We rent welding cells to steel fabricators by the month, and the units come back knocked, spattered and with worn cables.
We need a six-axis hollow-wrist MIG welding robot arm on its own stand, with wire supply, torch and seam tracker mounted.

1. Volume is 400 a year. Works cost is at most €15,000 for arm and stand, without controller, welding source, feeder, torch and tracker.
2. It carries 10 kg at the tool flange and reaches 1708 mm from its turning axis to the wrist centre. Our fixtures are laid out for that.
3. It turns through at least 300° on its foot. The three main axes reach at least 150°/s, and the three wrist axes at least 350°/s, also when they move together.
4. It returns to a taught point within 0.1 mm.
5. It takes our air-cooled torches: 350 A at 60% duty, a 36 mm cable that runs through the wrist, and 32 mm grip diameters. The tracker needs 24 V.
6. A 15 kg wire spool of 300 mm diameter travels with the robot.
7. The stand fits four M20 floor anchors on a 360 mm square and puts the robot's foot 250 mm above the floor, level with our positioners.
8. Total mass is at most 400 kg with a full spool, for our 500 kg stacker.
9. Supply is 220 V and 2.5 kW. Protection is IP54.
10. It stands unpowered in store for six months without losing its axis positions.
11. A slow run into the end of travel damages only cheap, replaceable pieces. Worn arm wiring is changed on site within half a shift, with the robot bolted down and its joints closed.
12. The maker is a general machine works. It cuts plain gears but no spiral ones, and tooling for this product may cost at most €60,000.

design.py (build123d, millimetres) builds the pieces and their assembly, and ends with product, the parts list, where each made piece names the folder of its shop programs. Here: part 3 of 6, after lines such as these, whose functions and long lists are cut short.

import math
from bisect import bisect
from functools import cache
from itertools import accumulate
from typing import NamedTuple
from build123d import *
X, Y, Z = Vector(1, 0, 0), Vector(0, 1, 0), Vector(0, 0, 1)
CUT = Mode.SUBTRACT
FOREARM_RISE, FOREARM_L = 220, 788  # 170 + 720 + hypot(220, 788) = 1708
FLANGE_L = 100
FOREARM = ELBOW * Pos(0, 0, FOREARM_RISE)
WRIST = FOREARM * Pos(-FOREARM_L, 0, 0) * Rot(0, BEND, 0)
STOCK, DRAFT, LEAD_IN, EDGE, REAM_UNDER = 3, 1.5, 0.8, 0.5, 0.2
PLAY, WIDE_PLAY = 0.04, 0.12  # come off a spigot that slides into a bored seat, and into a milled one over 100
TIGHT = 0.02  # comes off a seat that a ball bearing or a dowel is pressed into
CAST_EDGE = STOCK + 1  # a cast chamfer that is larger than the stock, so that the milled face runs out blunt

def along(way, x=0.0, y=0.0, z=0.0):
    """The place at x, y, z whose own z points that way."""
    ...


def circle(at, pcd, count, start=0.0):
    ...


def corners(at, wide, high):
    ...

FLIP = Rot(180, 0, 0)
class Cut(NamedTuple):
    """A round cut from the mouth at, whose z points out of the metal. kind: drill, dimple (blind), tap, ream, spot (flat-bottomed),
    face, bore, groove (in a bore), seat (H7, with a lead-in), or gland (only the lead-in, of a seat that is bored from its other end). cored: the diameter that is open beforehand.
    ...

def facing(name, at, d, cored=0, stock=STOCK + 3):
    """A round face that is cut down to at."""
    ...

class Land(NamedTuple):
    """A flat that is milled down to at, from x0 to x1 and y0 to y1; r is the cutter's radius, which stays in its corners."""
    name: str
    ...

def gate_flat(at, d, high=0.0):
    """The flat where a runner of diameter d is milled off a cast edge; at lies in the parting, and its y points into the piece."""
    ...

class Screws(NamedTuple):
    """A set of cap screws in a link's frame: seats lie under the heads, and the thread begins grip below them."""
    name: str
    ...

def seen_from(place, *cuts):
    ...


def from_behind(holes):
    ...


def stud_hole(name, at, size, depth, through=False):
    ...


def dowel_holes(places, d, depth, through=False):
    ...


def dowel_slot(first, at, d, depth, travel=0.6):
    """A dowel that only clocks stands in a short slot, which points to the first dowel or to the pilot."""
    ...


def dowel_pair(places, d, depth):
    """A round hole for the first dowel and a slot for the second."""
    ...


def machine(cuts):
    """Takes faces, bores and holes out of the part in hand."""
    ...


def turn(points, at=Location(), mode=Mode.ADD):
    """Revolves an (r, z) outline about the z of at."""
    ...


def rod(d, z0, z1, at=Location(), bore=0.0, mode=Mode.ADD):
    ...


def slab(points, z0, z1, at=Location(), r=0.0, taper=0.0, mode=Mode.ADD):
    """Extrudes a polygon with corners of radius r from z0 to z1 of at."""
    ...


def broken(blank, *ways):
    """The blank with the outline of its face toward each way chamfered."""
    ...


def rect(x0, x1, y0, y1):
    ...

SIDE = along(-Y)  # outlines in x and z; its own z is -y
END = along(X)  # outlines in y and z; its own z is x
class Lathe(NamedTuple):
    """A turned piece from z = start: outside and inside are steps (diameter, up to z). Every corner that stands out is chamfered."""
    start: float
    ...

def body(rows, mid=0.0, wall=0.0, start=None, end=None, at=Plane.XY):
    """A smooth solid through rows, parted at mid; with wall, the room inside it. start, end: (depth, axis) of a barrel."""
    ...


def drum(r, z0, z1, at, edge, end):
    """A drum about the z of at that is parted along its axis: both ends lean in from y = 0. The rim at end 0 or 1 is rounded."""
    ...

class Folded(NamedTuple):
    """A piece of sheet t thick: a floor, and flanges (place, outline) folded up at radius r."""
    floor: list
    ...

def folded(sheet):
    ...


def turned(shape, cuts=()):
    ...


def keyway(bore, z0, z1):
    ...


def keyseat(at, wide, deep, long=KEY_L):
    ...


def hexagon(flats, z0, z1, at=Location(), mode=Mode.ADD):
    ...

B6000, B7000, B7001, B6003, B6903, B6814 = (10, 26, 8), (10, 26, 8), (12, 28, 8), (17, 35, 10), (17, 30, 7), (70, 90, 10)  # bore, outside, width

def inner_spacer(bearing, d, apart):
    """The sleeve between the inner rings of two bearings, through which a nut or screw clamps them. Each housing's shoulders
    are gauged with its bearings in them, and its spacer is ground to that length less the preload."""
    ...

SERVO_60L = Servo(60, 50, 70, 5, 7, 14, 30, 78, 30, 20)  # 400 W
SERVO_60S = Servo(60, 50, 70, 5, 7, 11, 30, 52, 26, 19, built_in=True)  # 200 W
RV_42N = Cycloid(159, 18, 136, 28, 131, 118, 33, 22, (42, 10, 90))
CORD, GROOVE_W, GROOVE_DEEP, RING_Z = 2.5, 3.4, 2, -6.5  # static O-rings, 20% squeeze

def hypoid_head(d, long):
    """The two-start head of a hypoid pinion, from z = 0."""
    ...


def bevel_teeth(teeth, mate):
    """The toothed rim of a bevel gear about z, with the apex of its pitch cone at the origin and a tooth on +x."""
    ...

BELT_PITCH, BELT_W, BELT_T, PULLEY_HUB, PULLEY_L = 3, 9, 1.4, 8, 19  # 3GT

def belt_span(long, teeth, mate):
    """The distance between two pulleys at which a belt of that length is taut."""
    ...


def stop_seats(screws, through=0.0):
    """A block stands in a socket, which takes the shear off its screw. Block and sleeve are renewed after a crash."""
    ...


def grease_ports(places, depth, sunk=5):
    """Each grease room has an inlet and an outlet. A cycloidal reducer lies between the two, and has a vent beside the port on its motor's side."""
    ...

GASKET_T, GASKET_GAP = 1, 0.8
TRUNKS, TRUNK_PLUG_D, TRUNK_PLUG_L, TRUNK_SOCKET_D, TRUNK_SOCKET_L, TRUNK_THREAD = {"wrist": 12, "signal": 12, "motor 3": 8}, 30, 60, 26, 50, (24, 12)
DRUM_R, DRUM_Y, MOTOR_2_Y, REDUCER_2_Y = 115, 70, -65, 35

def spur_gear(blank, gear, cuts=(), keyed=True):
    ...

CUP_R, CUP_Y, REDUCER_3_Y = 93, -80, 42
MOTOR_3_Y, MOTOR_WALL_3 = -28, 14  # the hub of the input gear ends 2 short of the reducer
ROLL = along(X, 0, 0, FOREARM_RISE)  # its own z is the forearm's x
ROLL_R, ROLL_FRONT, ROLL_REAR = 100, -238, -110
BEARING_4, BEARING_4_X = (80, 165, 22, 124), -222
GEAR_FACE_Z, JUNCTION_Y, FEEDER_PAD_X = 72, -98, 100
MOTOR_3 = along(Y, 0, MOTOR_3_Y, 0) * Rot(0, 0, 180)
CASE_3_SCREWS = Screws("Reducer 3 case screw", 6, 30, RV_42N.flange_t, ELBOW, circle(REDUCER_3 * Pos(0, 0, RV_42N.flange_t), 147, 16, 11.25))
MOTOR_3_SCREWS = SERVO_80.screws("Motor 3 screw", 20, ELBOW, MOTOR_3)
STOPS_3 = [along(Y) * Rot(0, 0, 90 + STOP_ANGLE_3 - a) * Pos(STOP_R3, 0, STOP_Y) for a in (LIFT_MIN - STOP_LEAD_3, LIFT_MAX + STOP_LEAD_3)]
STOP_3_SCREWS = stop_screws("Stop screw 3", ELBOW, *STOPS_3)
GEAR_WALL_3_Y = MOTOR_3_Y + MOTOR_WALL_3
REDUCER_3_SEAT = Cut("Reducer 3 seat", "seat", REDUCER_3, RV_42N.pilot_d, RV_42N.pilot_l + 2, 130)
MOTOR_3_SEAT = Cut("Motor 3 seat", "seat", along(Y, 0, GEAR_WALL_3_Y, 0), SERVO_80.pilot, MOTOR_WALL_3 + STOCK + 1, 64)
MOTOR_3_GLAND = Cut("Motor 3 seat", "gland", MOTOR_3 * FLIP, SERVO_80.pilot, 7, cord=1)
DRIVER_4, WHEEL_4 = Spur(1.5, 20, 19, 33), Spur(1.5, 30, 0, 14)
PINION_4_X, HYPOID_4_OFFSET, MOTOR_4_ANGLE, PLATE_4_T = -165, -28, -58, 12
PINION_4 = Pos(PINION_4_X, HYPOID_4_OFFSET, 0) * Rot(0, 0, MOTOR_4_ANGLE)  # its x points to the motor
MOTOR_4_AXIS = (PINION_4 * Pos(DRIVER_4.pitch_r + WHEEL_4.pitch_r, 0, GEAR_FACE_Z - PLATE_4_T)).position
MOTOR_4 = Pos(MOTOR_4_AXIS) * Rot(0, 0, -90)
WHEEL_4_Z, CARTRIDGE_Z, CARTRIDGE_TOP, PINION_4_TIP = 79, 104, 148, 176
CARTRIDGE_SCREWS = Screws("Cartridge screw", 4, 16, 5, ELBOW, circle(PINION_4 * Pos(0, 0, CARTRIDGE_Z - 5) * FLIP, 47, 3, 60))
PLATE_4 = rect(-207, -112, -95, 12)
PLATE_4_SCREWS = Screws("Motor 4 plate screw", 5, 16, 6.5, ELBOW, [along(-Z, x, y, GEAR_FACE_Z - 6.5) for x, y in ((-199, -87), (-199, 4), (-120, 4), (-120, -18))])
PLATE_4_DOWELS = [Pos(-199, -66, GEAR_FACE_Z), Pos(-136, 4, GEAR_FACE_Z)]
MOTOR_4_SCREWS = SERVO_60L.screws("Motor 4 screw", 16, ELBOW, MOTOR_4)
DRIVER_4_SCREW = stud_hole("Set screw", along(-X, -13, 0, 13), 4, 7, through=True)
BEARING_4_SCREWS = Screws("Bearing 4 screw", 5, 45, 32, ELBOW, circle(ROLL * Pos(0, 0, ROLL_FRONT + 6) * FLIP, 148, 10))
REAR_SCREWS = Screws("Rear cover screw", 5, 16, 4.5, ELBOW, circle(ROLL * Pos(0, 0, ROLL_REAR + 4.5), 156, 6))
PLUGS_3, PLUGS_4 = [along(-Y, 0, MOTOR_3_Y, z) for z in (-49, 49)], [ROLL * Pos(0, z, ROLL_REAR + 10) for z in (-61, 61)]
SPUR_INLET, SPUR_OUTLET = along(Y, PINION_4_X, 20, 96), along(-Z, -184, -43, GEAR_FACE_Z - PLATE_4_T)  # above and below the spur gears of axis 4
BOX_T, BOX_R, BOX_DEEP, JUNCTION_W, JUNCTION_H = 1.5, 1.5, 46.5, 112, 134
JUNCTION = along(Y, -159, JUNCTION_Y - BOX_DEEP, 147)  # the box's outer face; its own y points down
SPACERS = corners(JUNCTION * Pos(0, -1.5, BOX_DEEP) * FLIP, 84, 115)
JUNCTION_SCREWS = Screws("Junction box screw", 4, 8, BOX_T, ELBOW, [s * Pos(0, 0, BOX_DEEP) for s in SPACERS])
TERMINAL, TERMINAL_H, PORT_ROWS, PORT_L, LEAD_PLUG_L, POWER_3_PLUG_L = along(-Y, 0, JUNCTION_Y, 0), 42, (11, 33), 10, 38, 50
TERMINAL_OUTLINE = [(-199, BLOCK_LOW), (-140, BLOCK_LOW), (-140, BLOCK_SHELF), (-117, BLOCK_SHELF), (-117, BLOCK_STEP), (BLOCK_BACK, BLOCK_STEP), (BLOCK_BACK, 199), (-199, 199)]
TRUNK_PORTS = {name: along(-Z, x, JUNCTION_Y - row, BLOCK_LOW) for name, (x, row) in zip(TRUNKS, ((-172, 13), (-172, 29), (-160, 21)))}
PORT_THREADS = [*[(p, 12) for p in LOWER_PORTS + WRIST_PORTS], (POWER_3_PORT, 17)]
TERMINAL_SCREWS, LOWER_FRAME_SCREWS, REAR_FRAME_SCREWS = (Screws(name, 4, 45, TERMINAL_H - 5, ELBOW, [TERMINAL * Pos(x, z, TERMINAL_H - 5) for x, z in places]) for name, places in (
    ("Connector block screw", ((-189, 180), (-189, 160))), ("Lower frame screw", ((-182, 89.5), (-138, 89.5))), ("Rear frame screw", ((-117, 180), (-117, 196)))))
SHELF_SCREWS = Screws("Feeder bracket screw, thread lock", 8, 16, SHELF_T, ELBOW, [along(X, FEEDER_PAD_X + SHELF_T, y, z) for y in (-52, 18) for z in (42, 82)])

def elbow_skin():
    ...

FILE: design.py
@cache
def elbow_rooms():
    with BuildPart() as cup:
        turn([(0, -115), (80, -115), (82, CUP_Y), (80, MOTOR_3_Y - 10), (74, MOTOR_3_Y - STOCK), (32, MOTOR_3_Y - STOCK), (32, GEAR_WALL_3_Y), (64, GEAR_WALL_3_Y), (70, GEAR_WALL_3_Y + 6), (70, 4), (65, 9),
              (65, REDUCER_3_Y + STOCK), (78.5, REDUCER_3_Y + STOCK), (78.5, DRUM_Y + STOCK), (76.5, 110), (0, 110)], along(Y))
        with BuildPart() as web:
            slab([(-108, 78), (-58, 58), (0, 60), (80, 20), (80, 92), (-30, 92), (-108, 116)], -28, 58, SIDE, r=6)
            rod(158, MOTOR_3_Y - STOCK - 1, 40, along(Y), mode=CUT)
    with BuildPart() as roll:
        turn([(0, -280), (79.5, -280), (79.5, -203), (65, -203), (65, -186), (84, -186), (89, -181), (89, -135), (84, -130), (67, -130), (67, -75), (0, -75)], ROLL)
        turn([(0, 80), (24, 80), (24, CARTRIDGE_Z - 6), (15, CARTRIDGE_Z - 3), (15, CARTRIDGE_TOP), (0, CARTRIDGE_TOP)], PINION_4)
    return [cup.part, roll.part]


SPUR_SPOT, SPUR_TAP = grease_ports([SPUR_INLET], 19, sunk=2)
BEARING_4_SEAT = BEARING_4_X + BEARING_4[2]
UNDER_4 = PINION_4 * Pos(0, 0, GEAR_FACE_Z) * FLIP
ELBOW_CUTS = [
    facing("Cup face", along(Y, 0, DRUM_Y, 0), 2 * CUP_R + 4, 157, STOCK),
    Cut("Reducer 3 recess", "bore", along(Y, 0, DRUM_Y, 0), RV_42N.flange_d + 4, DRUM_Y - REDUCER_3_Y, 130), REDUCER_3_SEAT, MOTOR_3_SEAT,
    *CASE_3_SCREWS.tapped(), *[facing("Stop boss", s, 42, stock=STOCK) for s in STOPS_3], *stop_seats(STOP_3_SCREWS),
    facing("Motor 3 face", MOTOR_3 * FLIP, 140, 64, STOCK), MOTOR_3_GLAND,
    *MOTOR_3_SCREWS.tapped(through=MOTOR_WALL_3), *grease_ports(PLUGS_3, MOTOR_WALL_3, sunk=0), SPUR_SPOT,
    Land("Junction box pad", along(-Y, 0, JUNCTION_Y, 0), -234, -95, 56, 250, depth=STOCK),
    *[stud_hole("Spacer", s, 4, 10) for s in SPACERS], *TERMINAL_SCREWS.tapped(), *LOWER_FRAME_SCREWS.tapped(), *REAR_FRAME_SCREWS.tapped(),
    facing("Drum front", ROLL * Pos(0, 0, ROLL_FRONT) * FLIP, 2 * ROLL_R + 6, 159),
    Cut("Bearing 4 seat", "seat", ROLL * Pos(0, 0, ROLL_FRONT) * FLIP, BEARING_4[1], BEARING_4_SEAT - ROLL_FRONT, 130),
    Cut("Ring gear passage", "bore", ROLL * Pos(0, 0, BEARING_4_SEAT) * FLIP, 136, 15, 130), *BEARING_4_SCREWS.tapped(through=14),
    facing("Drum rear", ROLL * Pos(0, 0, ROLL_REAR), 177, 134), Cut("Rear cover seat", "seat", ROLL * Pos(0, 0, ROLL_REAR), 140, 21, 134), *REAR_SCREWS.tapped(),
    Land("Feeder bracket pad", along(X, FEEDER_PAD_X), -85, 70, 5, 115), *SHELF_SCREWS.tapped(),
    Land("Gear face", along(-Z, 0, 0, GEAR_FACE_Z), -228, -104, -34, 112),
    Cut("Wheel room", "bore", UNDER_4, 60, CARTRIDGE_Z - GEAR_FACE_Z), Cut("Driver room", "bore", Pos(MOTOR_4_AXIS) * Pos(0, 0, PLATE_4_T) * FLIP, 40, 25),
    Cut("Cartridge seat", "seat", PINION_4 * Pos(0, 0, CARTRIDGE_Z) * FLIP, 38, CARTRIDGE_TOP + 4 - CARTRIDGE_Z),
    *PLATE_4_SCREWS.tapped(), *dowel_holes([d * FLIP for d in PLATE_4_DOWELS], 5, 9)]


def make_elbow_housing():
    with BuildPart() as housing:
        add(elbow_skin())
        add(elbow_rooms(), mode=CUT)
        machine([*ELBOW_CUTS, *CARTRIDGE_SCREWS.tapped(), SPUR_TAP])
    return housing.part


PLATE_4_AT = Pos(0, 0, GEAR_FACE_Z - PLATE_4_T)
MOTOR_4_SEAT = Cut("Motor 4 seat", "seat", MOTOR_4 * FLIP, SERVO_60L.pilot, PLATE_4_T, cord=1)
PLATE_4_CUTS = seen_from(PLATE_4_AT, [MOTOR_4_SEAT], PLATE_4_SCREWS.sunk(PLATE_4_T - 6.5), PLATE_4_SCREWS.clear(),
                         MOTOR_4_SCREWS.tapped(through=PLATE_4_T), grease_ports([SPUR_OUTLET], PLATE_4_T, sunk=0), dowel_holes([PLATE_4_DOWELS[0] * Pos(0, 0, -PLATE_4_T) * FLIP], 5, PLATE_4_T, True), [dowel_slot(*[d * Pos(0, 0, -PLATE_4_T) * FLIP for d in PLATE_4_DOWELS], 5, PLATE_4_T + 0.5)])


def make_motor_4_plate():
    with BuildPart() as plate:
        slab(PLATE_4, 0, PLATE_4_T, r=7)
        machine(PLATE_4_CUTS)
    return plate.part


CARTRIDGE = Lathe(CARTRIDGE_Z - 5, [(56, CARTRIDGE_Z), (38 - PLAY / 2, CARTRIDGE_TOP)], [(B7001[1] - TIGHT, CARTRIDGE_Z - 5 + B7001[2]), (24, CARTRIDGE_TOP - B7001[2]), (B7001[1] - TIGHT, CARTRIDGE_TOP)])
CARTRIDGE_CUTS = seen_from(PINION_4, CARTRIDGE_SCREWS.clear())
PINION_4_BEARINGS = [PINION_4 * Pos(0, 0, z) for z in (CARTRIDGE.start, CARTRIDGE_TOP - B7001[2])]
CARTRIDGE_SPACER = inner_spacer(B7001, 16.5, CARTRIDGE_TOP - B7001[2] - CARTRIDGE.start)
WHEEL_4_BLANK = Lathe(0, [(WHEEL_4.tip_d, WHEEL_4.z1), (17, CARTRIDGE.start - WHEEL_4_Z)], [(B7001[0], CARTRIDGE.start - WHEEL_4_Z)], edge=0.3)
DRIVER_4_BLANK = Lathe(7, [(26, DRIVER_4.z0), (DRIVER_4.tip_d, DRIVER_4.z1)], [(SERVO_60L.shaft, DRIVER_4.z1)], edge=0.3)


PINION_4_AT, WHEEL_KEY = PINION_4 * Pos(0, 0, PINION_4_TIP) * FLIP, PINION_4 * along(X, B7001[0] / 2 - 2.5, 0, WHEEL_4_Z + 10)


def make_pinion_cartridge():
    return turned(CARTRIDGE, CARTRIDGE_CUTS)


def make_cartridge_spacer():
    return turned(CARTRIDGE_SPACER)


def make_axis_4_wheel():
    return spur_gear(WHEEL_4_BLANK, WHEEL_4)


def make_axis_4_driver_gear():
    return spur_gear(DRIVER_4_BLANK, DRIVER_4, [DRIVER_4_SCREW])


def make_hypoid_pinion_4():
    with BuildPart() as pinion:
        hypoid_head(18, 20)
        turn(Lathe(20, [(17, PINION_4_TIP - CARTRIDGE_TOP), (B7001[0], PINION_4_TIP - WHEEL_4_Z - 1), (10, PINION_4_TIP - WHEEL_4_Z + 6)], edge=0.3).outline)
        machine([keyseat(PINION_4_AT.inverse() * WHEEL_KEY, 4, 2.5)])
    return pinion.part


ROOT_X, ROOT_SEAT_X, ROOT_WALL_X, ROOT_PILOT = -240, -243, -264, 110  # the joint to the hollow shaft
SPINE = along(X)  # axis 4 in the frame FOREARM
ROOT_PIN, *ROOT_BOLTS = circle(SPINE * Pos(0, 0, BEARING_4_SEAT + 10), 97, 10)  # one long dowel clocks ring gear, bearing, hollow shaft and forearm
FOREARM_SCREWS = Screws("Forearm screw", 5, 65, BEARING_4_SEAT + 10 - ROOT_SEAT_X, FOREARM, ROOT_BOLTS)
ROOT_PIN_SEAT = ROOT_PIN * Pos(0, 0, -FOREARM_SCREWS.grip)
PASSAGE, LINER_D, SHAFT_4_BORE, SHAFT_4_END = 57, 61, 75, -90
HOLLOW_SHAFT = Lathe(ROOT_SEAT_X, [(ROOT_PILOT - WIDE_PLAY, BEARING_4_X), (BEARING_4[0], SHAFT_4_END)], [(86, ROOT_SEAT_X + 16), (SHAFT_4_BORE, SHAFT_4_END)], edge=1)
HOLLOW_SHAFT_CUTS = seen_from(SPINE, from_behind(FOREARM_SCREWS.clear(start=10 + BEARING_4[2])), dowel_holes([ROOT_PIN_SEAT * FLIP], 5 - TIGHT, BEARING_4_X - ROOT_SEAT_X, True))
LINER_TAPS = [stud_hole("Liner screw", along(X * side, side * BEARING_4[0] / 2, 0, SHAFT_4_END - 5), 4, 4, through=True) for side in (1, -1)]
SEAL_RING = Lathe(ROLL_FRONT, [(BEARING_4[1] - WIDE_PLAY, BEARING_4_X)], [(130, ROLL_FRONT + 12), (126, BEARING_4_X)])
FRONT_GROOVE = (BEARING_4[1] - 2 * GROOVE_DEEP, BEARING_4_X - 5 - GROOVE_W / 2, BEARING_4_X - 5 + GROOVE_W / 2)
SEAL_RING_CUTS = seen_from(ROLL, BEARING_4_SCREWS.sunk(6), BEARING_4_SCREWS.clear(through=10))
REAR_COVER = Lathe(ROLL_REAR - 10, [(140 - WIDE_PLAY, ROLL_REAR), (174, ROLL_REAR + 10)], [(86, ROLL_REAR), (100, ROLL_REAR + 10)], edge=1)
REAR_GROOVE = (140 - 2 * GROOVE_DEEP, ROLL_REAR - 5 - GROOVE_W / 2, ROLL_REAR - 5 + GROOVE_W / 2)
REAR_COVER_CUTS = seen_from(ROLL, REAR_SCREWS.sunk(5.5), REAR_SCREWS.clear())
REAR_PORTS = seen_from(ROLL, grease_ports(PLUGS_4, 20, sunk=0))
LEAD_HOLE, LEAD_ANGLES = 9, (-27, -9, 9, 27)  # the leads of motors 5 and 6 run between shaft and liner, each through a grommet of its own
LEAD_WAYS = [(38 * math.sin(a), 38 * math.cos(a)) for a in map(math.radians, LEAD_ANGLES)]
LINER = Lathe(ROOT_WALL_X + 2, [(LINER_D - 0.2, SHAFT_4_END - 12), (SHAFT_4_BORE - 0.3, SHAFT_4_END), (79, SHAFT_4_END + 5)], [(PASSAGE, SHAFT_4_END + 5)], edge=0.6)
LINER_CUTS = [Land("Lead notch", Rot(0, 0, a) * Pos(0, 0, LINER.end - 18), -15, 15, LINER_D / 2, 48, r=4, depth=18) for a in (-18, 18)]
LINER_HOLES = [Cut("Liner screw", "drill", c.at * Pos(0, 0, -2.5), 4.2, 9.5) for c in LINER_TAPS]


def make_hollow_shaft():
    return turned(HOLLOW_SHAFT, HOLLOW_SHAFT_CUTS + LINER_TAPS)


def grooved(shape, groove, cuts):
    with BuildPart() as piece:
        turn(shape.outline)
        rod(groove[0] + 10, *groove[1:], bore=groove[0], mode=CUT)
        machine(cuts)
    return piece.part


def make_seal_ring():
    return grooved(SEAL_RING, FRONT_GROOVE, SEAL_RING_CUTS)


def make_rear_cover():
    return grooved(REAR_COVER, REAR_GROOVE, REAR_COVER_CUTS + REAR_PORTS)


def make_cable_liner():
    return turned(LINER, LINER_CUTS + LINER_HOLES)


WALL_H, NOTCHES = BOX_DEEP - BOX_T - BOX_R - 0.5, [(-48, -18, 5), (-36, 36, 4)]  # behind and below: from, to, and the height of the floor


def box_wall(half, *notch):
    gap = [(notch[1], WALL_H), (notch[1], notch[2]), (notch[0], notch[2]), (notch[0], WALL_H)] if notch else []
    return [(-half, 0), (half, 0), (half, WALL_H), *gap, (-half, WALL_H)]


TRAY_W, TRAY_H = JUNCTION_W / 2 - BOX_T - BOX_R, JUNCTION_H / 2 - BOX_T - BOX_R
JUNCTION_BOX = Folded(rect(-TRAY_W, TRAY_W, -TRAY_H, TRAY_H), [
    (Pos(TRAY_W, 0, 0), box_wall(TRAY_H - 1, *NOTCHES[0])), (Rot(0, 0, 180) * Pos(TRAY_W, 0, 0), box_wall(TRAY_H - 1)),
    (Rot(0, 0, 90) * Pos(TRAY_H, 0, 0), box_wall(TRAY_W - 1, *NOTCHES[1])), (Rot(0, 0, 270) * Pos(TRAY_H, 0, 0), box_wall(TRAY_W - 1))], BOX_T, BOX_R, seen_from(JUNCTION, JUNCTION_SCREWS.clear()))


def make_junction_box():
    """A tray that lies open side to the housing, with notches for the harness below and the leads behind."""
    return folded(JUNCTION_BOX)


def make_connector_block():
    """It is potted on to the three trunks. Its sockets are for the power and encoder leads of motors 3 to 6 and the two leads of the seam tracker."""
    with BuildPart() as block:
        slab(TERMINAL_OUTLINE, 0, TERMINAL_H, TERMINAL, r=1.5)
        for port, d in PORT_THREADS:
            rod(d, 0, PORT_L, port)
            rod(d - 3, 2, PORT_L, port, mode=CUT)
            slab(rect(d / 2 - 3, d / 2 - 1, -0.8, 0.8), 2, PORT_L, port)  # the key
        for name, d in TRUNKS.items():
            rod(d + 3, 0, 2 * PORT_L, TRUNK_PORTS[name])
        machine(TERMINAL_SCREWS.sunk(5) + TERMINAL_SCREWS.clear())
    return block.part


def make_lead_plug(socket, d, long):
    return turned(Lathe(0, [(d, 14), (d - 2, long - 8), (socket - 3, long)], edge=1), [Cut("Socket", "spot", FLIP, socket, PORT_L)])


def make_cable_frame(outline, screws, ways):
    """A frame that is split along its cables, with a rubber insert for each."""
    with BuildPart() as frame:
        slab(rect(*outline), 0, TERMINAL_H, TERMINAL, r=1.5)
        for port, d in ways:
            rod(d, 0, 70, port, mode=CUT)
        machine(screws.sunk(5) + screws.clear())
    return frame.part


# ======== Forearm (frame FOREARM) ========
FOREARM_ROWS = [(-851, 68, 136, -63, 63, 6), (-770, 68, 136, -63, 63, 6), (-700, 68, 136, -64, 63, 6), (-620, 68, 136, -57, 72, 5.5), (-555, 62, 136, -44, 87, 5), (-500, 10, 136, -28, 108, 4.5),
                (-440, -68, 136, -16, 128, 5), (-395, -73, 136, -17, 138, 5), (-335, -76, 134, -58, 138, (5, 4)), (-290, -85, 121, -72, 126, (4.6, 3)), (-258, -94, 100, -92, 103, (2.5, 2.1)), (ROOT_X + 2 * STOCK, -96, 96, -96, 96, 2)]
FOREARM_WALL, NOSE_R, SIDE_Y, RIM_T, RIM_W = 6, 63, 116, 14, 12  # wall and rim
LAND_Y, LAND_W = SIDE_Y + STOCK - CAST_EDGE, RIM_W - 0.5  # the cover's face is a raised land with a cast chamfer
CHANNEL_Y, CHANNEL_Z = (-30, 40), 26  # the torch cable's way under the motor hump
LIP = [(-252, -130), (-283, -50), (-320, -28), (-371, -8), (-640, -8), (-640, -130)]
KNUCKLE = along(Y, -FOREARM_L, 0, 0)  # axis 5; its own z is the forearm's y
BEARING_5, BEARING_5_Y = (35, 95, 15, 66), 78
OPENING_R = 51
OPENING = [(-680, 51), (-605, 61), (-490, 76), (-468, 100), (-358, 113), (-338, 106), (-328, 14), (-600, -16), (-690, -40)]

SLOPE = 7  # the drive shafts fall from the hump to the wrist
DRIVE = Pos(-FOREARM_L, 0, 0) * Rot(0, -SLOPE, 0)
SHAFT_Y, SHAFT_W = (107.5, 110.5), (20, -20)  # w is the offset of the hypoid pinions
SHAFTS = [DRIVE * along(X, 0, y, w) for y, w in zip(SHAFT_Y, SHAFT_W)]  # their own z runs back from axis 5
PINION_TIP, BLOCK_FRONT, BLOCK_U, BLOCK_Y, BLOCK_W = 28, 50, (56, 100), (89, 127), 36  # the bearings span BLOCK_U
# The hypoid gears run in a grease room of their own. A cross wall in forearm and cover shuts it off from the belts; the pinion block stands
# in a notch of that wall, with a rubber frame round it and a lip seal on each pinion
WALL_U, NOTCH_GAP, PINION_SEAL = (70, 82), 0.3, (13, 26, 5)
NOTCH_W, FRAME_U, FRAME_T, FRAME_DEEP, FRAME_SQUEEZE = BLOCK_W + NOTCH_GAP, sum(WALL_U) / 2, 3, 2.5, 0.6
COUPLING_U, COUPLING_D, COUPLING_L, DRIVE_SHAFT_U, DRIVE_SHAFT_D = 108, 24, 36, (127, 403), 10
PULLEY_U, PLATE_U, PLATE_5_T = 375, 395, 10
PULLEYS, BELTS, MOTOR_W = [(20, 40), (20, 22)], (192, 324), (22, 17)  # teeth on the motor and on the shaft, belt lengths, motor heights
BELT_SPANS = [belt_span(long, *teeth) for long, teeth in zip(BELTS, PULLEYS)]
MOTOR_PLACES = [(y - math.sqrt(span ** 2 - (w - high) ** 2), high) for y, w, high, span in zip(SHAFT_Y, SHAFT_W, MOTOR_W, BELT_SPANS)]
WRIST_ROTORS = [DRIVE * along(-X, PLATE_U + PLATE_5_T, y, w) for y, w in MOTOR_PLACES]
WRIST_MOTORS = [place * Rot(0, 0, 90) for place in WRIST_ROTORS]  # leads downward
MOTOR_PULLEYS = [DRIVE * along(X, PULLEY_U, y, w) for y, w in MOTOR_PLACES]
PLATE_5 = [(-49, -14), (40, -14), (58, -37), (127, -37), (127, 36), (92, 53), (-49, 53)]
PLATE_5_AT = DRIVE * along(X, PLATE_U)
# Each motor slides in its slots to tension its belt. The heads of its screws face the open bay, where a long key reaches them
TAKE_UP, HEAD_POCKET, MOTOR_WASHER = 1.5, 6, (5.3, 10, 1)
MOTOR_SEATS = [corners(PLATE_5_AT * Pos(y, w, HEAD_POCKET) * FLIP, *[SERVO_60S.pcd / math.sqrt(2)] * 2) for y, w in MOTOR_PLACES]
MOTOR_5_SCREWS, MOTOR_6_SCREWS = (Screws(f"Motor {n} screw", 5, 12, PLATE_5_T - HEAD_POCKET + MOTOR_WASHER[2], FOREARM, [s * Pos(0, 0, MOTOR_WASHER[2]) for s in seats]) for n, seats in zip((5, 6), MOTOR_SEATS))
FOOT_U, FOOT_Y, FOOT_W, FOOT_SCREW_W, FOOT_DOWEL_W = (PLATE_U + PLATE_5_T, 448), (66, 98), (-37, -16), -30, -21
FOOT_RIB, FOOT_RIB_X = (28, 58, 0, 24), -370  # along the channel from the root wall: it carries the motor foot's boss, and feeds it in the mould

FOOT_PLATE_SCREWS = Screws("Motor foot plate screw", 5, 16, PLATE_5_T - 5.5, FOREARM, [DRIVE * along(-X, PLATE_U + 5.5, y, FOOT_SCREW_W) for y in (73, 91)])
FOOT_SCREWS = Screws("Motor foot screw", 6, 45, FOOT_Y[1] - FOOT_Y[0], FOREARM, [DRIVE * along(Y, u, FOOT_Y[1], FOOT_SCREW_W) for u in (429, 441)])
FOOT_PLATE_DOWELS = [DRIVE * along(X, FOOT_U[0], y, FOOT_DOWEL_W) for y in (91, 71)]
FOOT_DOWELS = [DRIVE * along(Y, u, FOOT_Y[0], FOOT_DOWEL_W) for u in (421, 443)]
BLOCK_SCREWS = Screws("Pinion block screw", 5, 45, 32, FOREARM, [DRIVE * along(Y, u, BLOCK_Y[0] + 32, 0) for u in (65, 91)])
BLOCK_DOWELS = [DRIVE * along(Y, 86, BLOCK_Y[0], w) for w in (-31, 31)]
BEARING_5_SCREWS = Screws("Bearing 5 screw", 4, 20, 10.5, FOREARM, circle(KNUCKLE * Pos(0, 0, BEARING_5_Y + 10.5), 83, 8, 22.5))
COVER_Y, COVER_H, COVER_SEAT = SIDE_Y + GASKET_GAP, 20, 8
PLUGS_6 = [DRIVE * along(Y, u, COVER_Y + COVER_H - 1, w) for u, w in ((-24, 34), (56, -42))]


def cross_wall(root, edge, floor):
    """Leaves the gear room's wall standing in a core, from y = root to edge, with the block's notch cast down to floor."""
    w = NOTCH_W - STOCK
    slab([(root, -90), (edge, -90), (edge, -w), (floor, -w), (floor, w), (edge, w), (edge, 90), (root, 90)], *WALL_U, DRIVE * END, mode=CUT)


def block_notch(at, depth):
    return Land("Pinion block notch", at, WALL_U[0] - 10, WALL_U[1] + 10, -NOTCH_W, NOTCH_W, r=8, depth=depth)


@cache
def opening(grow=0.0):
    """The outline of the side opening in x and z."""
    with BuildSketch() as outline:
        with BuildLine():
            Polyline((-FOREARM_L, OPENING_R), *OPENING, (-FOREARM_L, -OPENING_R))
            ThreePointArc((-FOREARM_L, -OPENING_R), (-FOREARM_L - OPENING_R, 0), (-FOREARM_L, OPENING_R))
        make_face()
        fillet([v for v in outline.vertices() if v.X > 1 - FOREARM_L], 16)
        fillet(outline.vertices().filter_by_position(Axis.X, -FOREARM_L - 1, 1 - FOREARM_L).sort_by(Axis.Y)[0], 30)
        if grow:
            offset(amount=grow)
    return outline.face()


COVER_SCREW_LINE = opening(7.5).outer_wire()
COVER_SCREW_PLACES = [(COVER_SCREW_LINE @ (k / 16), COVER_SCREW_LINE % (k / 16)) for k in range(16)]
COVER_SCREWS = Screws("Forearm cover screw", 4, 16, COVER_SEAT + GASKET_GAP, FOREARM,
                      [along(Y, round(p.X, 1), COVER_Y + COVER_SEAT, round(p.Y, 1)) * Rot(0, 0, -math.degrees(math.atan2(way.Y, way.X))) for p, way in COVER_SCREW_PLACES])
HEAD_NOTCH, SPOT_DEEP = [(-10, -10), (10, -10), (4.5, 4.7), (-4.5, 4.7)], 1.5  # the heads lie in cast notches that flare outward, on spot faces


def opening_prism(grow, y0, y1, taper=0.0, mode=Mode.ADD):
    extrude(SIDE * Pos(0, 0, -y0) * opening(grow), amount=abs(y1 - y0), dir=Y * math.copysign(1, y1 - y0), taper=taper, mode=mode)


def channel(grow, mode):
    slab(rect(CHANNEL_Y[0] - grow, CHANNEL_Y[1] + grow, -170, CHANNEL_Z + grow), -640, ROOT_WALL_X + grow, END, r=28 + grow, mode=mode)
    slab([(x + grow / 2, z + grow) for x, z in LIP], 3 - CHANNEL_Y[1] + 10, 130, SIDE, r=12, mode=mode)


@cache
def forearm_outside():
    with BuildPart() as outside:
        add(body(FOREARM_ROWS, start=(NOSE_R, "y")))
        slab(rect(-900, -200, -150, 150), -LAND_Y, -150, SIDE, mode=CUT)
        opening_prism(LAND_W, SIDE_Y - RIM_T, LAND_Y)
        opening_prism(LAND_W, LAND_Y, SIDE_Y + STOCK, taper=45)
        slab([(ROOT_X + 5.5, 0), (ROOT_X + 2.5, 115), (-200, 115), (-200, -115), (ROOT_X + 2.5, -115)], -120, 120, SIDE, mode=CUT)
    return outside.part


@cache
def forearm_skin():
    with BuildPart() as skin:
        add(forearm_outside())
        channel(0, CUT)
        rod(54, ROOT_WALL_X - 10, -200, SPINE, mode=CUT)
    return skin.part


@cache
def forearm_room():
    with BuildPart() as room:
        add(body(FOREARM_ROWS, wall=FOREARM_WALL, start=(NOSE_R, "y")))
        slab(rect(ROOT_WALL_X, -200, -150, 150), -150, 150, SIDE, mode=CUT)
        slab(rect(-900, -200, -150, 150), RIM_T - SIDE_Y, -150, SIDE, mode=CUT)
        channel(FOREARM_WALL, CUT)
        rod(2 * NOSE_R + 6, 60, BEARING_5_Y + 4 + STOCK, KNUCKLE, mode=CUT)
        slab(rect(48, BLOCK_U[1], 1 - BLOCK_W, BLOCK_W - 1), -60, -BLOCK_Y[0] - STOCK, DRIVE * SIDE, r=5, mode=CUT)
        slab(rect(FOOT_U[0] + 10, FOOT_U[1] + 2, FOOT_W[0] - 1, FOOT_W[1] + 1), -35, -FOOT_Y[0] - STOCK, DRIVE * SIDE, r=5, mode=CUT)
        slab(rect(*FOOT_RIB), FOOT_RIB_X, ROOT_X, END, r=5, mode=CUT)
        opening_prism(0, SIDE_Y - RIM_T - 2, SIDE_Y + 10)
        cross_wall(60, SIDE_Y + STOCK, BLOCK_Y[0] + STOCK)
        rod(62, 40, 90, KNUCKLE)
    return room.part


ROOT_FACE, ROOT_SEAT = SPINE * Pos(0, 0, ROOT_X), SPINE * Pos(0, 0, ROOT_SEAT_X)
BEARING_5_TAPS = BEARING_5_SCREWS.tapped(through=10)
FOREARM_MARKS = [Cut("Gauge mark", "dimple", at, 5, 2) for at in (  # a gauge stands in them when the axes are zeroed
    *[along(-X, 0.5 - FOREARM_L - NOSE_R, y, -8) for y in (78, 96)], along(Z, -FOREARM_L - 20, 84, 59.4), along(-Y, -691, 70, -46), along(-Y, -651, 70.4, -46))]
FOREARM_CUTS = [
    facing("Root face", ROOT_FACE, 200, 54), Cut("Shaft seat", "seat", ROOT_FACE, ROOT_PILOT, ROOT_X - ROOT_SEAT_X, 54),
    Cut("Liner seat", "seat", ROOT_SEAT, LINER_D, ROOT_SEAT_X - LINER.start, 54), Cut("Passage", "bore", SPINE * Pos(0, 0, LINER.start), PASSAGE, 14, 54),
    *FOREARM_SCREWS.tapped(), dowel_slot(ROOT_SEAT, ROOT_PIN_SEAT, 5, 8), *[Cut("Lead way", "drill", ROOT_SEAT * Pos(y, z, 0), LEAD_HOLE, ROOT_SEAT_X - ROOT_WALL_X) for y, z in LEAD_WAYS],
    Land("Cover face", along(Y, 0, SIDE_Y, 0), -870, -255, -150, 85, r=40, depth=STOCK), *COVER_SCREWS.tapped(),
    facing("Bearing boss", KNUCKLE * Pos(0, 0, BEARING_5_Y + 4), 100, 62, 10), Cut("Bearing 5 seat", "seat", KNUCKLE * Pos(0, 0, BEARING_5_Y + 4), BEARING_5[1], 4, 62),
    Cut("Seal seat", "seat", KNUCKLE * Pos(0, 0, BEARING_5_Y), 68, 11, 62),
    Land("Pinion block pad", DRIVE * along(Y, 0, BLOCK_Y[0], 0), 44, BLOCK_U[1] + 4, -NOTCH_W, NOTCH_W, r=5, depth=STOCK),
    block_notch(DRIVE * along(Y, 0, BLOCK_Y[0], 0), SIDE_Y - BLOCK_Y[0]), *BLOCK_SCREWS.tapped(), *dowel_holes(BLOCK_DOWELS, 4, 8),
    Land("Motor foot pad", DRIVE * along(Y, 0, FOOT_Y[0], 0), FOOT_U[0] + 4, FOOT_U[1] + 3, -FOOT_W[1] - 6, -FOOT_W[0] + 3, r=5, depth=STOCK), *FOOT_SCREWS.tapped(), *dowel_holes(FOOT_DOWELS, 4, 8)]


def make_forearm():
    with BuildPart() as forearm:
        add(forearm_skin())
        add(forearm_room(), mode=CUT)
        machine(FOREARM_CUTS + BEARING_5_TAPS + FOREARM_MARKS)
    return forearm.part


@cache
def forearm_cover_skin():
    with BuildPart() as skin:
        opening_prism(RIM_W, COVER_Y - 2, COVER_Y + COVER_H, taper=4)
        fillet(skin.edges().group_by(Axis.Y)[-1], 5)
        for seat in COVER_SCREWS.seats:
            slab(HEAD_NOTCH, SPOT_DEEP, COVER_H, seat, r=4, taper=-DRAFT, mode=CUT)
    return skin.part


@cache
def forearm_cover_room():
    with BuildPart() as room:
        opening_prism(0.5, COVER_Y - 2, COVER_Y + COVER_H - 5, taper=3)
        fillet(room.edges().group_by(Axis.Y)[-1], 3)
        opening_prism(0.5, COVER_Y - 2, COVER_Y - 22, taper=5)
        cross_wall(COVER_Y + COVER_H, COVER_Y - 2, BLOCK_Y[1] + NOTCH_GAP - STOCK)
        for plug in PLUGS_6:
            rod(18, -7, 0, plug, mode=CUT)
    return room.part


COVER_GATE = along(-Y, -FOREARM_L - OPENING_R - RIM_W + 1.5, COVER_Y - 2, 0) * Rot(0, 0, -90)  # a flat where the runner is milled off
COVER_JOINT = Land("Joint face", along(-Y, 0, COVER_Y, 0), -870, -295, -85, 150, r=40, depth=8)
FOREARM_COVER_CUTS = [*COVER_SCREWS.sunk(SPOT_DEEP, 9), *from_behind(COVER_SCREWS.clear(through=COVER_SEAT)), gate_flat(COVER_GATE, 12),
                      block_notch(DRIVE * along(-Y, 0, BLOCK_Y[1] + NOTCH_GAP, 0), BLOCK_Y[1] + NOTCH_GAP - COVER_Y), *grease_ports(PLUGS_6, 7, sunk=1)]


@cache
def forearm_cover_faced():
    with BuildPart() as cover:
        add(forearm_cover_skin())
        machine([COVER_JOINT])
    return cover.part


def make_forearm_cover():
    with BuildPart() as cover:
        add(broken(forearm_cover_faced(), -Y))
        add(forearm_cover_room(), mode=CUT)
        machine(FOREARM_COVER_CUTS)
    return cover.part


FOREARM_GASKET_AT = SIDE * Pos(0, 0, -COVER_Y - 0.1)


def make_forearm_gasket():
    with BuildPart() as gasket:
        with BuildSketch():
            add(opening(RIM_W))
            add(opening(0.5), mode=CUT)
            with Locations(Pos(-FOREARM_L, 0) * Rot(0, 0, SLOPE)):
                for low, high in ((NOTCH_W, 48), (-56, -NOTCH_W)):  # across the wall, up to the block's seal
                    Polygon(*rect(*WALL_U, low, high), align=None)
        extrude(amount=GASKET_T)
        machine(seen_from(FOREARM_GASKET_AT, COVER_SCREWS.clear(through=COVER_SEAT + 2)))
    return gasket.part


BLOCK_MID = sum(BLOCK_Y) / 2
FRAME_GROOVES = [Land("Seal groove", at, -2.2, 2.2, -half - 3, half + 3, r=2.19, depth=FRAME_DEEP) for side, y in zip((-1, 1), BLOCK_Y) for at, half in (
    (along(Y * side, FRAME_U, y - side * FRAME_DEEP, 0), BLOCK_W), (along(Z * side, FRAME_U, BLOCK_MID, side * (BLOCK_W - FRAME_DEEP)), BLOCK_MID - BLOCK_Y[0]))]
BLOCK_CUTS = FRAME_GROOVES + seen_from(DRIVE, [c for shaft in SHAFTS for c in (
    Cut("Bearing seat", "seat", shaft * Pos(0, 0, BLOCK_FRONT) * FLIP, B7000[1] - TIGHT, BLOCK_U[0] + B7000[2] - BLOCK_FRONT, 22), Cut("Bearing seat", "seat", shaft * Pos(0, 0, BLOCK_U[1]), B7000[1] - TIGHT, B7000[2], 22),
    Cut("Shaft passage", "drill", shaft * Pos(0, 0, BLOCK_U[1]), 22, BLOCK_U[1] - BLOCK_FRONT))],
    BLOCK_SCREWS.sunk(BLOCK_Y[1] - BLOCK_Y[0] - 32), BLOCK_SCREWS.clear(), dowel_pair([d * FLIP for d in BLOCK_DOWELS], 4, 6))
BLOCK = rect(*BLOCK_Y, -BLOCK_W, BLOCK_W)
PINION_BEARINGS = [shaft * Pos(0, 0, u) for shaft in SHAFTS for u in (BLOCK_U[0], BLOCK_U[1] - B7000[2])]
PINION_SPACER = inner_spacer(B7000, 14.5, BLOCK_U[1] - B7000[2] - BLOCK_U[0])


def make_pinion_spacer():
    return turned(PINION_SPACER)


def make_pinion_block():
    with BuildPart() as block:
        slab(BLOCK, BLOCK_FRONT, BLOCK_U[1], END, r=1)
        machine(BLOCK_CUTS)
    return block.part


def make_block_seal():
    (low, high), out = BLOCK_Y, NOTCH_GAP + FRAME_SQUEEZE
    with BuildPart() as frame:
        slab(rect(low - FRAME_SQUEEZE, high + out, -BLOCK_W - out, BLOCK_W + out), 0, FRAME_T)
        slab(rect(low + FRAME_DEEP, high - FRAME_DEEP, FRAME_DEEP - BLOCK_W, BLOCK_W - FRAME_DEEP), 0, FRAME_T, mode=CUT)
    return frame.part


PLATE_5_CUTS = seen_from(PLATE_5_AT, [Cut("Motor window", "bore", m * Pos(0, 0, PLATE_5_T), SERVO_60S.pilot + 2 * TAKE_UP, PLATE_5_T + 0.5) for m in WRIST_MOTORS],
                         [Land("Head pocket", p, -5.3 - TAKE_UP, 5.3 + TAKE_UP, -5.2, 5.2, r=4, depth=HEAD_POCKET) for seats in MOTOR_SEATS for p in seats],
                         [Land("Motor slot", p * Pos(0, 0, HEAD_POCKET - PLATE_5_T - 0.5) * Rot(0, 0, 90), -2.76, 2.76, -2.75 - TAKE_UP, 2.75 + TAKE_UP, r=2.75, depth=PLATE_5_T - HEAD_POCKET + 0.5) for seats in MOTOR_SEATS for p in seats],
                         [c for s in SHAFTS for c in (Cut("Bearing seat", "seat", s * Pos(0, 0, PLATE_U) * FLIP, B6000[1] - TIGHT, B6000[2], 22), Cut("Shaft passage", "drill", s * Pos(0, 0, PLATE_U) * FLIP, 22, PLATE_5_T))],
                         FOOT_PLATE_SCREWS.sunk(5.5), FOOT_PLATE_SCREWS.clear(), dowel_pair(FOOT_PLATE_DOWELS, 4, 6))


def make_wrist_motor_plate():
    with BuildPart() as plate:
        slab(PLATE_5, 0, PLATE_5_T, r=7)
        machine(PLATE_5_CUTS)
    return plate.part


MOTOR_FOOT, MOTOR_FOOT_CUTS = rect(*FOOT_U, *FOOT_W), seen_from(DRIVE, FOOT_PLATE_SCREWS.tapped(), FOOT_SCREWS.clear(),
                                                                dowel_holes([d * FLIP for d in FOOT_PLATE_DOWELS], 4, 8), dowel_pair([d * FLIP for d in FOOT_DOWELS], 4, 6))


def make_motor_foot():
    with BuildPart() as foot:
        slab(MOTOR_FOOT, -FOOT_Y[0], -FOOT_Y[1], SIDE, r=1.5)
        machine(MOTOR_FOOT_CUTS)
    return foot.part


# The keyseat is longer than its key, so that a shaft slides back off its pinion: belts and motors come out, and the gears stay as they were set
PULLEY_KEY_L, PULLEY_KEY_DEEP, SHAFT_SLIDE = 16, 1.8, 48
PULLEY_KEY = along(X, DRIVE_SHAFT_D / 2 - PULLEY_KEY_DEEP, 0, PULLEY_U + 9)
DRIVE_SHAFT_KEYSEAT = keyseat(PULLEY_KEY * Pos(0, -SHAFT_SLIDE / 2, 0), 3, PULLEY_KEY_DEEP, PULLEY_KEY_L + SHAFT_SLIDE)


def make_drive_shaft():
    with BuildPart() as shaft:
        rod(DRIVE_SHAFT_D, *DRIVE_SHAFT_U)
        machine([DRIVE_SHAFT_KEYSEAT])
    return shaft.part


def make_wrist_pinion():
    with BuildPart() as pinion:
        hypoid_head(13, 18)
        turn(Lathe(18, [(13, BLOCK_U[0] - PINION_TIP), (B7000[0], BLOCK_U[1] + 7 - PINION_TIP), (8, DRIVE_SHAFT_U[0] - 2 - PINION_TIP)], edge=0.3).outline)
    return pinion.part


def make_coupling():
    """A slit clamp coupling, bored 8 and 10, with two M3 screws on each shaft."""
    with BuildPart() as coupling:
        turn(Lathe(0, [(COUPLING_D, COUPLING_L)], [(8, COUPLING_L / 2), (DRIVE_SHAFT_D, COUPLING_L)]).outline)
        slab(rect(-0.5, 0.5, 0, COUPLING_D), 0, COUPLING_L, mode=CUT)
        for k in range(4):
            screw = along(X, 0, 8, COUPLING_L * (k + 0.5) / 4)
            rod(3, -5, 5, screw)
            rod(6, 4, COUPLING_D / 2, screw, mode=CUT)
    return coupling.part


def belt_place(k):
    return MOTOR_PULLEYS[k] * Pos(0, 0, PULLEY_HUB + 0.7) * Rot(0, 0, math.degrees(math.asin((SHAFT_W[k] - MOTOR_W[k]) / BELT_SPANS[k])))


# ======== Wrist (frame WRIST; the flange faces -x) ========
BEND_AXIS, TWIST_AXIS = along(Y), along(-X)
LOBE_R, LOBE_Y, RING_R, RING_S = 60, (24, 58), 65, (18, 65)
BEARING_6, BEARING_6_S = (55, 120, 15, 85), 62
HUB_PILOT, HUB_FLANGE_Y, RING_WEB, RING_HIGH = 82, 66, 5, 7.7
RING_5_Y, RING_6_Y = BEARING_5_Y + BEARING_5[2], 125
BEVEL_TEETH, FLANGE_D, FLANGE_BORE = (35, 42), 80, 48
HUB_SCREWS = Screws("Wrist hub screw", 4, 12, 3.5, WRIST, circle(BEND_AXIS * Pos(0, 0, LOBE_Y[1] + 3.5), 100, 8, 180)[1:])
RING_5_SCREWS = Screws("Ring 5 screw", 4, 30, BEARING_5[2] + RING_WEB, WRIST, circle(BEND_AXIS * Pos(0, 0, RING_5_Y + RING_WEB), 45, 8))
RING_6_SCREWS = Screws("Ring 6 screw", 4, 12, RING_WEB, WRIST, circle(BEND_AXIS * Pos(0, 0, RING_6_Y), 45, 8))
BEARING_6_SCREWS = Screws("Bearing 6 screw", 5, 40, 28, WRIST, circle(TWIST_AXIS * Pos(0, 0, BEARING_6_S + 28), 105, 8, 22.5))
FLANGE_SCREWS = Screws("Flange screw", 5, 45, 32, WRIST, circle(TWIST_AXIS * Pos(0, 0, BEARING_6_S + 32), 65, 8, 22.5))
# The bevel pinion is screwed to a flange of the transfer shaft, and the hub is pressed on over a key, so that neither has play
TRANSFER_D, TRANSFER_Y, TRANSFER_SHOULDER, BEVEL_SEAT_Y, END_WASHER = B6903[0], (40.5, 120.5), 55, (40, 48), (6.6, 22, 2)
TRANSFER_BEARINGS = [BEND_AXIS * Pos(0, 0, y) for y in (TRANSFER_SHOULDER, RING_5_Y + RING_WEB - B6903[2])]
TRANSFER_WASHER = BEND_AXIS * Pos(0, 0, TRANSFER_Y[1] + 0.5)
BEVEL_SCREWS = Screws("Bevel screw, thread lock", 5, 14, BEVEL_SEAT_Y[1] - BEVEL_SEAT_Y[0], WRIST, circle(BEND_AXIS * Pos(0, 0, BEVEL_SEAT_Y[0]) * FLIP, 30, 6))
TRANSFER_SCREW = Screws("Transfer hub screw, thread lock", 6, 16, END_WASHER[2] + 0.5, WRIST, [TRANSFER_WASHER * Pos(0, 0, END_WASHER[2])])
TRANSFER_KEY_L, TRANSFER_KEY = 20, along(X, TRANSFER_D / 2 - 3, 0, 109.5)
FLANGE_SEAL, BEVEL_FLOOR_S = (BEARING_6[0], 63, 5), 26
PLUGS_5 = [along(-Y, 16, LOBE_Y[0] + 2, z) for z in (-20, 20)]
# An anvil stands on the transfer shaft's end, through this hole in the housing's floor, while the hub is pressed on
ANVIL_D, ANVIL_PLUG, ANVIL_PLUG_L = 20, along(-Y, 0, LOBE_Y[0] + 1.5, 0), 6.5
WRIST_MARK = Cut("Gauge mark", "dimple", along(Z, -9, 42, LOBE_R - 0.7), 5, 2)
HUB_SEAT = Cut("Hub seat", "seat", BEND_AXIS * Pos(0, 0, LOBE_Y[1]), HUB_PILOT, 25, cord=1.5)


@cache
def wrist_skin():
    with BuildPart() as skin:
        add(drum(LOBE_R, LOBE_Y[0], LOBE_Y[1] + 4, BEND_AXIS, 6, 0))
        add(drum(RING_R, RING_S[0] - 1, RING_S[1] + 4, TWIST_AXIS, 6, 0))
    return skin.part


@cache
def wrist_room():
    with BuildPart() as room:
        rod(HUB_PILOT - 2 * STOCK, 36, 90, BEND_AXIS)
        turn([(0, -8), (23, -8), (23, BEVEL_FLOOR_S + STOCK), (44, BEVEL_FLOOR_S + STOCK), (44, 95), (0, 95)], TWIST_AXIS)
    return room.part


WRIST_CUTS = [
    facing("Hub face", BEND_AXIS * Pos(0, 0, LOBE_Y[1]), 2 * LOBE_R + 1, 76, 9), HUB_SEAT, *HUB_SCREWS.tapped(),
    facing("Ring face", TWIST_AXIS * Pos(0, 0, RING_S[1]), 2 * RING_R + 6, 88), Cut("Bearing 6 seat", "seat", TWIST_AXIS * Pos(0, 0, RING_S[1]), BEARING_6[1], RING_S[1] - BEARING_6_S, 88),
    Cut("Bevel room", "bore", TWIST_AXIS * Pos(0, 0, BEARING_6_S), 94, BEARING_6_S - BEVEL_FLOOR_S, 46), Cut("Seal seat", "seat", TWIST_AXIS * Pos(0, 0, BEVEL_FLOOR_S), *FLANGE_SEAL[1:], 46),
    Cut("Tube passage", "bore", TWIST_AXIS * Pos(0, 0, BEVEL_FLOOR_S - FLANGE_SEAL[2]), BEARING_6[0] + 1, 6, 46), *BEARING_6_SCREWS.tapped(),
    *grease_ports(PLUGS_5, 7), Cut("Anvil hole", "spot", ANVIL_PLUG * Pos(0, 0, 3), ANVIL_D + 6, 3), stud_hole("Anvil hole", ANVIL_PLUG, ANVIL_D, 7.5, through=True)]


def make_wrist_housing():
    with BuildPart() as housing:
        add(wrist_skin())
        add(wrist_room(), mode=CUT)
        machine([*WRIST_CUTS, WRIST_MARK])
    return housing.part


def make_wrist_plug():
    with BuildPart() as plug:
        turn(Lathe(-ANVIL_PLUG_L, [(ANVIL_D, 0), (ANVIL_D + 4, 3)]).outline)
        hexagon(8, -2, 3, mode=CUT)
    return plug.part


HUB_END = RING_5_Y + RING_WEB
WRIST_HUB = Lathe(53, [(HUB_PILOT - PLAY, LOBE_Y[1]), (2 * LOBE_R - 2, HUB_FLANGE_Y), (55, BEARING_5_Y), (BEARING_5[0], HUB_END)], [(44, TRANSFER_SHOULDER), (B6003[1] - TIGHT / 2, TRANSFER_SHOULDER + B6003[2]), (26.5, HUB_END - B6903[2]), (B6903[1] - TIGHT / 2, HUB_END)])
WRIST_HUB_CUTS = seen_from(BEND_AXIS, HUB_SCREWS.sunk(4.5), HUB_SCREWS.clear(), RING_5_SCREWS.tapped())
TRANSFER_SHAFT = Lathe(TRANSFER_Y[0], [(TRANSFER_D - TIGHT, BEVEL_SEAT_Y[1]), (40, TRANSFER_SHOULDER - 1), (21, TRANSFER_SHOULDER), (TRANSFER_D, TRANSFER_Y[1])], edge=0.4)
TRANSFER_SPACER = inner_spacer(B6003, 20.5, HUB_END - B6903[2] - TRANSFER_SHOULDER)
TRANSFER_CUTS = [*seen_from(BEND_AXIS, BEVEL_SCREWS.tapped(through=TRANSFER_SHOULDER - 1 - BEVEL_SEAT_Y[1]), TRANSFER_SCREW.tapped()), keyseat(TRANSFER_KEY, 5, 3, TRANSFER_KEY_L)]
TRANSFER_HUB = Lathe(HUB_END, [(21, HUB_END + 1), (32, 110), (56, RING_6_Y - RING_WEB), (BEARING_5[0] - PLAY, RING_6_Y - 1)], [(TRANSFER_D - TIGHT, TRANSFER_Y[1] + 0.5), (24, RING_6_Y - 1)], edge=0.3)
TRANSFER_HUB_CUTS = seen_from(BEND_AXIS, RING_6_SCREWS.tapped(through=10))
BEARING_6_END = BEARING_6_S + BEARING_6[2]
BEARING_COVER = Lathe(RING_S[1] + 0.3, [(2 * RING_R, FLANGE_L - 4)], [(BEARING_6[1] + 0.1, BEARING_6_END), (88, FLANGE_L - 11), (92, FLANGE_L - 4)], edge=1)
BEARING_COVER_CUTS = seen_from(TWIST_AXIS, BEARING_6_SCREWS.sunk(6), BEARING_6_SCREWS.clear(through=13))
ADAPTER_S = (FLANGE_L - 3, 124, 142)
ADAPTER_SCREWS = Screws("Adapter screw", 5, 40, 32, WRIST, circle(TWIST_AXIS * Pos(0, 0, FLANGE_L + 32), 68, 4, 45))
TOOL_FLANGE = Lathe(RING_S[0] - 1, [(BEARING_6[0], BEARING_6_END), (FLANGE_D - PLAY / 2, FLANGE_L)], [(FLANGE_BORE, FLANGE_L - 3), (52, FLANGE_L)], edge=0.8)
FLANGE_BUSH = Lathe(TOOL_FLANGE.start, [(FLANGE_BORE - 0.2, FLANGE_L - 3), (51.7, FLANGE_L - 0.2)], [(43, FLANGE_L - 0.2)], edge=0.6)  # keeps the torch cable off the steel
FLANGE_PIN, *TOOL_HOLES = circle(TWIST_AXIS * Pos(0, 0, FLANGE_L), 68, 8)  # one dowel hole and seven M5
TOOL_FLANGE_CUTS = seen_from(TWIST_AXIS, FLANGE_SCREWS.sunk(6), FLANGE_SCREWS.clear(through=17), dowel_holes([FLANGE_PIN], 5, 8), [stud_hole("Tool screw", p, 5, 10) for p in TOOL_HOLES])


def make_wrist_hub():
    return turned(WRIST_HUB, WRIST_HUB_CUTS)


def make_transfer_shaft():
    return turned(TRANSFER_SHAFT, TRANSFER_CUTS)


def make_transfer_spacer():
    return turned(TRANSFER_SPACER)


def make_transfer_hub():
    with BuildPart() as hub:
        turn(TRANSFER_HUB.outline)
        keyway(TRANSFER_HUB.inside[0][0], TRANSFER_HUB.start, TRANSFER_HUB.end)
        machine(TRANSFER_HUB_CUTS)
    return hub.part


def make_bearing_cover():
    return turned(BEARING_COVER, BEARING_COVER_CUTS)


def make_tool_flange():
    return turned(TOOL_FLANGE, TOOL_FLANGE_CUTS)


def make_flange_bush():
    return turned(FLANGE_BUSH)


def make_bevel_pinion():
    rim, teeth = bevel_teeth(*BEVEL_TEETH)
    with BuildPart() as pinion:
        turn([*rim, (rim[-1][0], BEVEL_SEAT_Y[1]), (TRANSFER_D / 2 + EDGE, BEVEL_SEAT_Y[1]), (TRANSFER_D / 2, BEVEL_SEAT_Y[1] - EDGE), (TRANSFER_D / 2, BEVEL_SEAT_Y[0]), (rim[0][0] - 4, BEVEL_SEAT_Y[0])])
        add(teeth)
        machine(seen_from(BEND_AXIS, BEVEL_SCREWS.clear()))
    return pinion.part


BEVEL_RING_TAPS = seen_from(TWIST_AXIS, FLANGE_SCREWS.tapped())


def make_bevel_ring():
    rim, teeth = bevel_teeth(*BEVEL_TEETH[::-1])
    with BuildPart() as ring:
        turn([*rim, (rim[-1][0], BEARING_6_S), (BEARING_6[0] / 2 + EDGE, BEARING_6_S), (BEARING_6[0] / 2 + 0.01, BEARING_6_S - EDGE), (BEARING_6[0] / 2 + 0.01, rim[0][1])])
        add(teeth)
        machine(BEVEL_RING_TAPS)
    return ring.part


# ======== Torch holder, torch and seam tracker (frame WRIST) ========
HOLDER_W, CLAMP_W, CLAMP_L, CLAMP_H, CLAMP_GAP, SLEEVE_D = 24, 56, 42, 28, 0.5, 32
CLAMPS = [TWIST_AXIS * Pos(0, 0, 226), TWIST_AXIS * Pos(0, 0, 300) * Rot(0, 0, 180)]  # a saddle lies on its own +y
HOLDER_ARM = [(-ADAPTER_S[2], -27), (-ADAPTER_S[2], -50), (-250, -50), (-268, -38), (-268, -CLAMP_H), (-226, -CLAMP_H), (-224, -33), (-166, -33), (-160, -27)]
ARM_SCREWS = Screws("Holder arm screw", 5, 30, 20, WRIST, [along(X, 20 - ADAPTER_S[2], y, -34) for y in (-6.5, 6.5)])
SADDLE_SCREWS = Screws("Saddle screw", 5, 16, 10, WRIST, [CLAMPS[0] * along(Y, 0, CLAMP_H + 10, z) for z in (7, 29)])
# Dowels lead the tool point from the flange to the torch; the pin in each saddle stands in a hole of the torch's sleeve or nut
ARM_DOWELS = [along(X, -ADAPTER_S[2], y, -44) for y in (-7.5, 7.5)]
SADDLE_DOWELS = [CLAMPS[0] * along(Y, x, CLAMP_H, z) for x, z in ((7.5, 4), (-7.5, CLAMP_L - 4))]
TORCH_PIN, TORCH_PIN_L = along(Y, 0, CLAMP_H, 18), 14
CAP_SEAT = 14
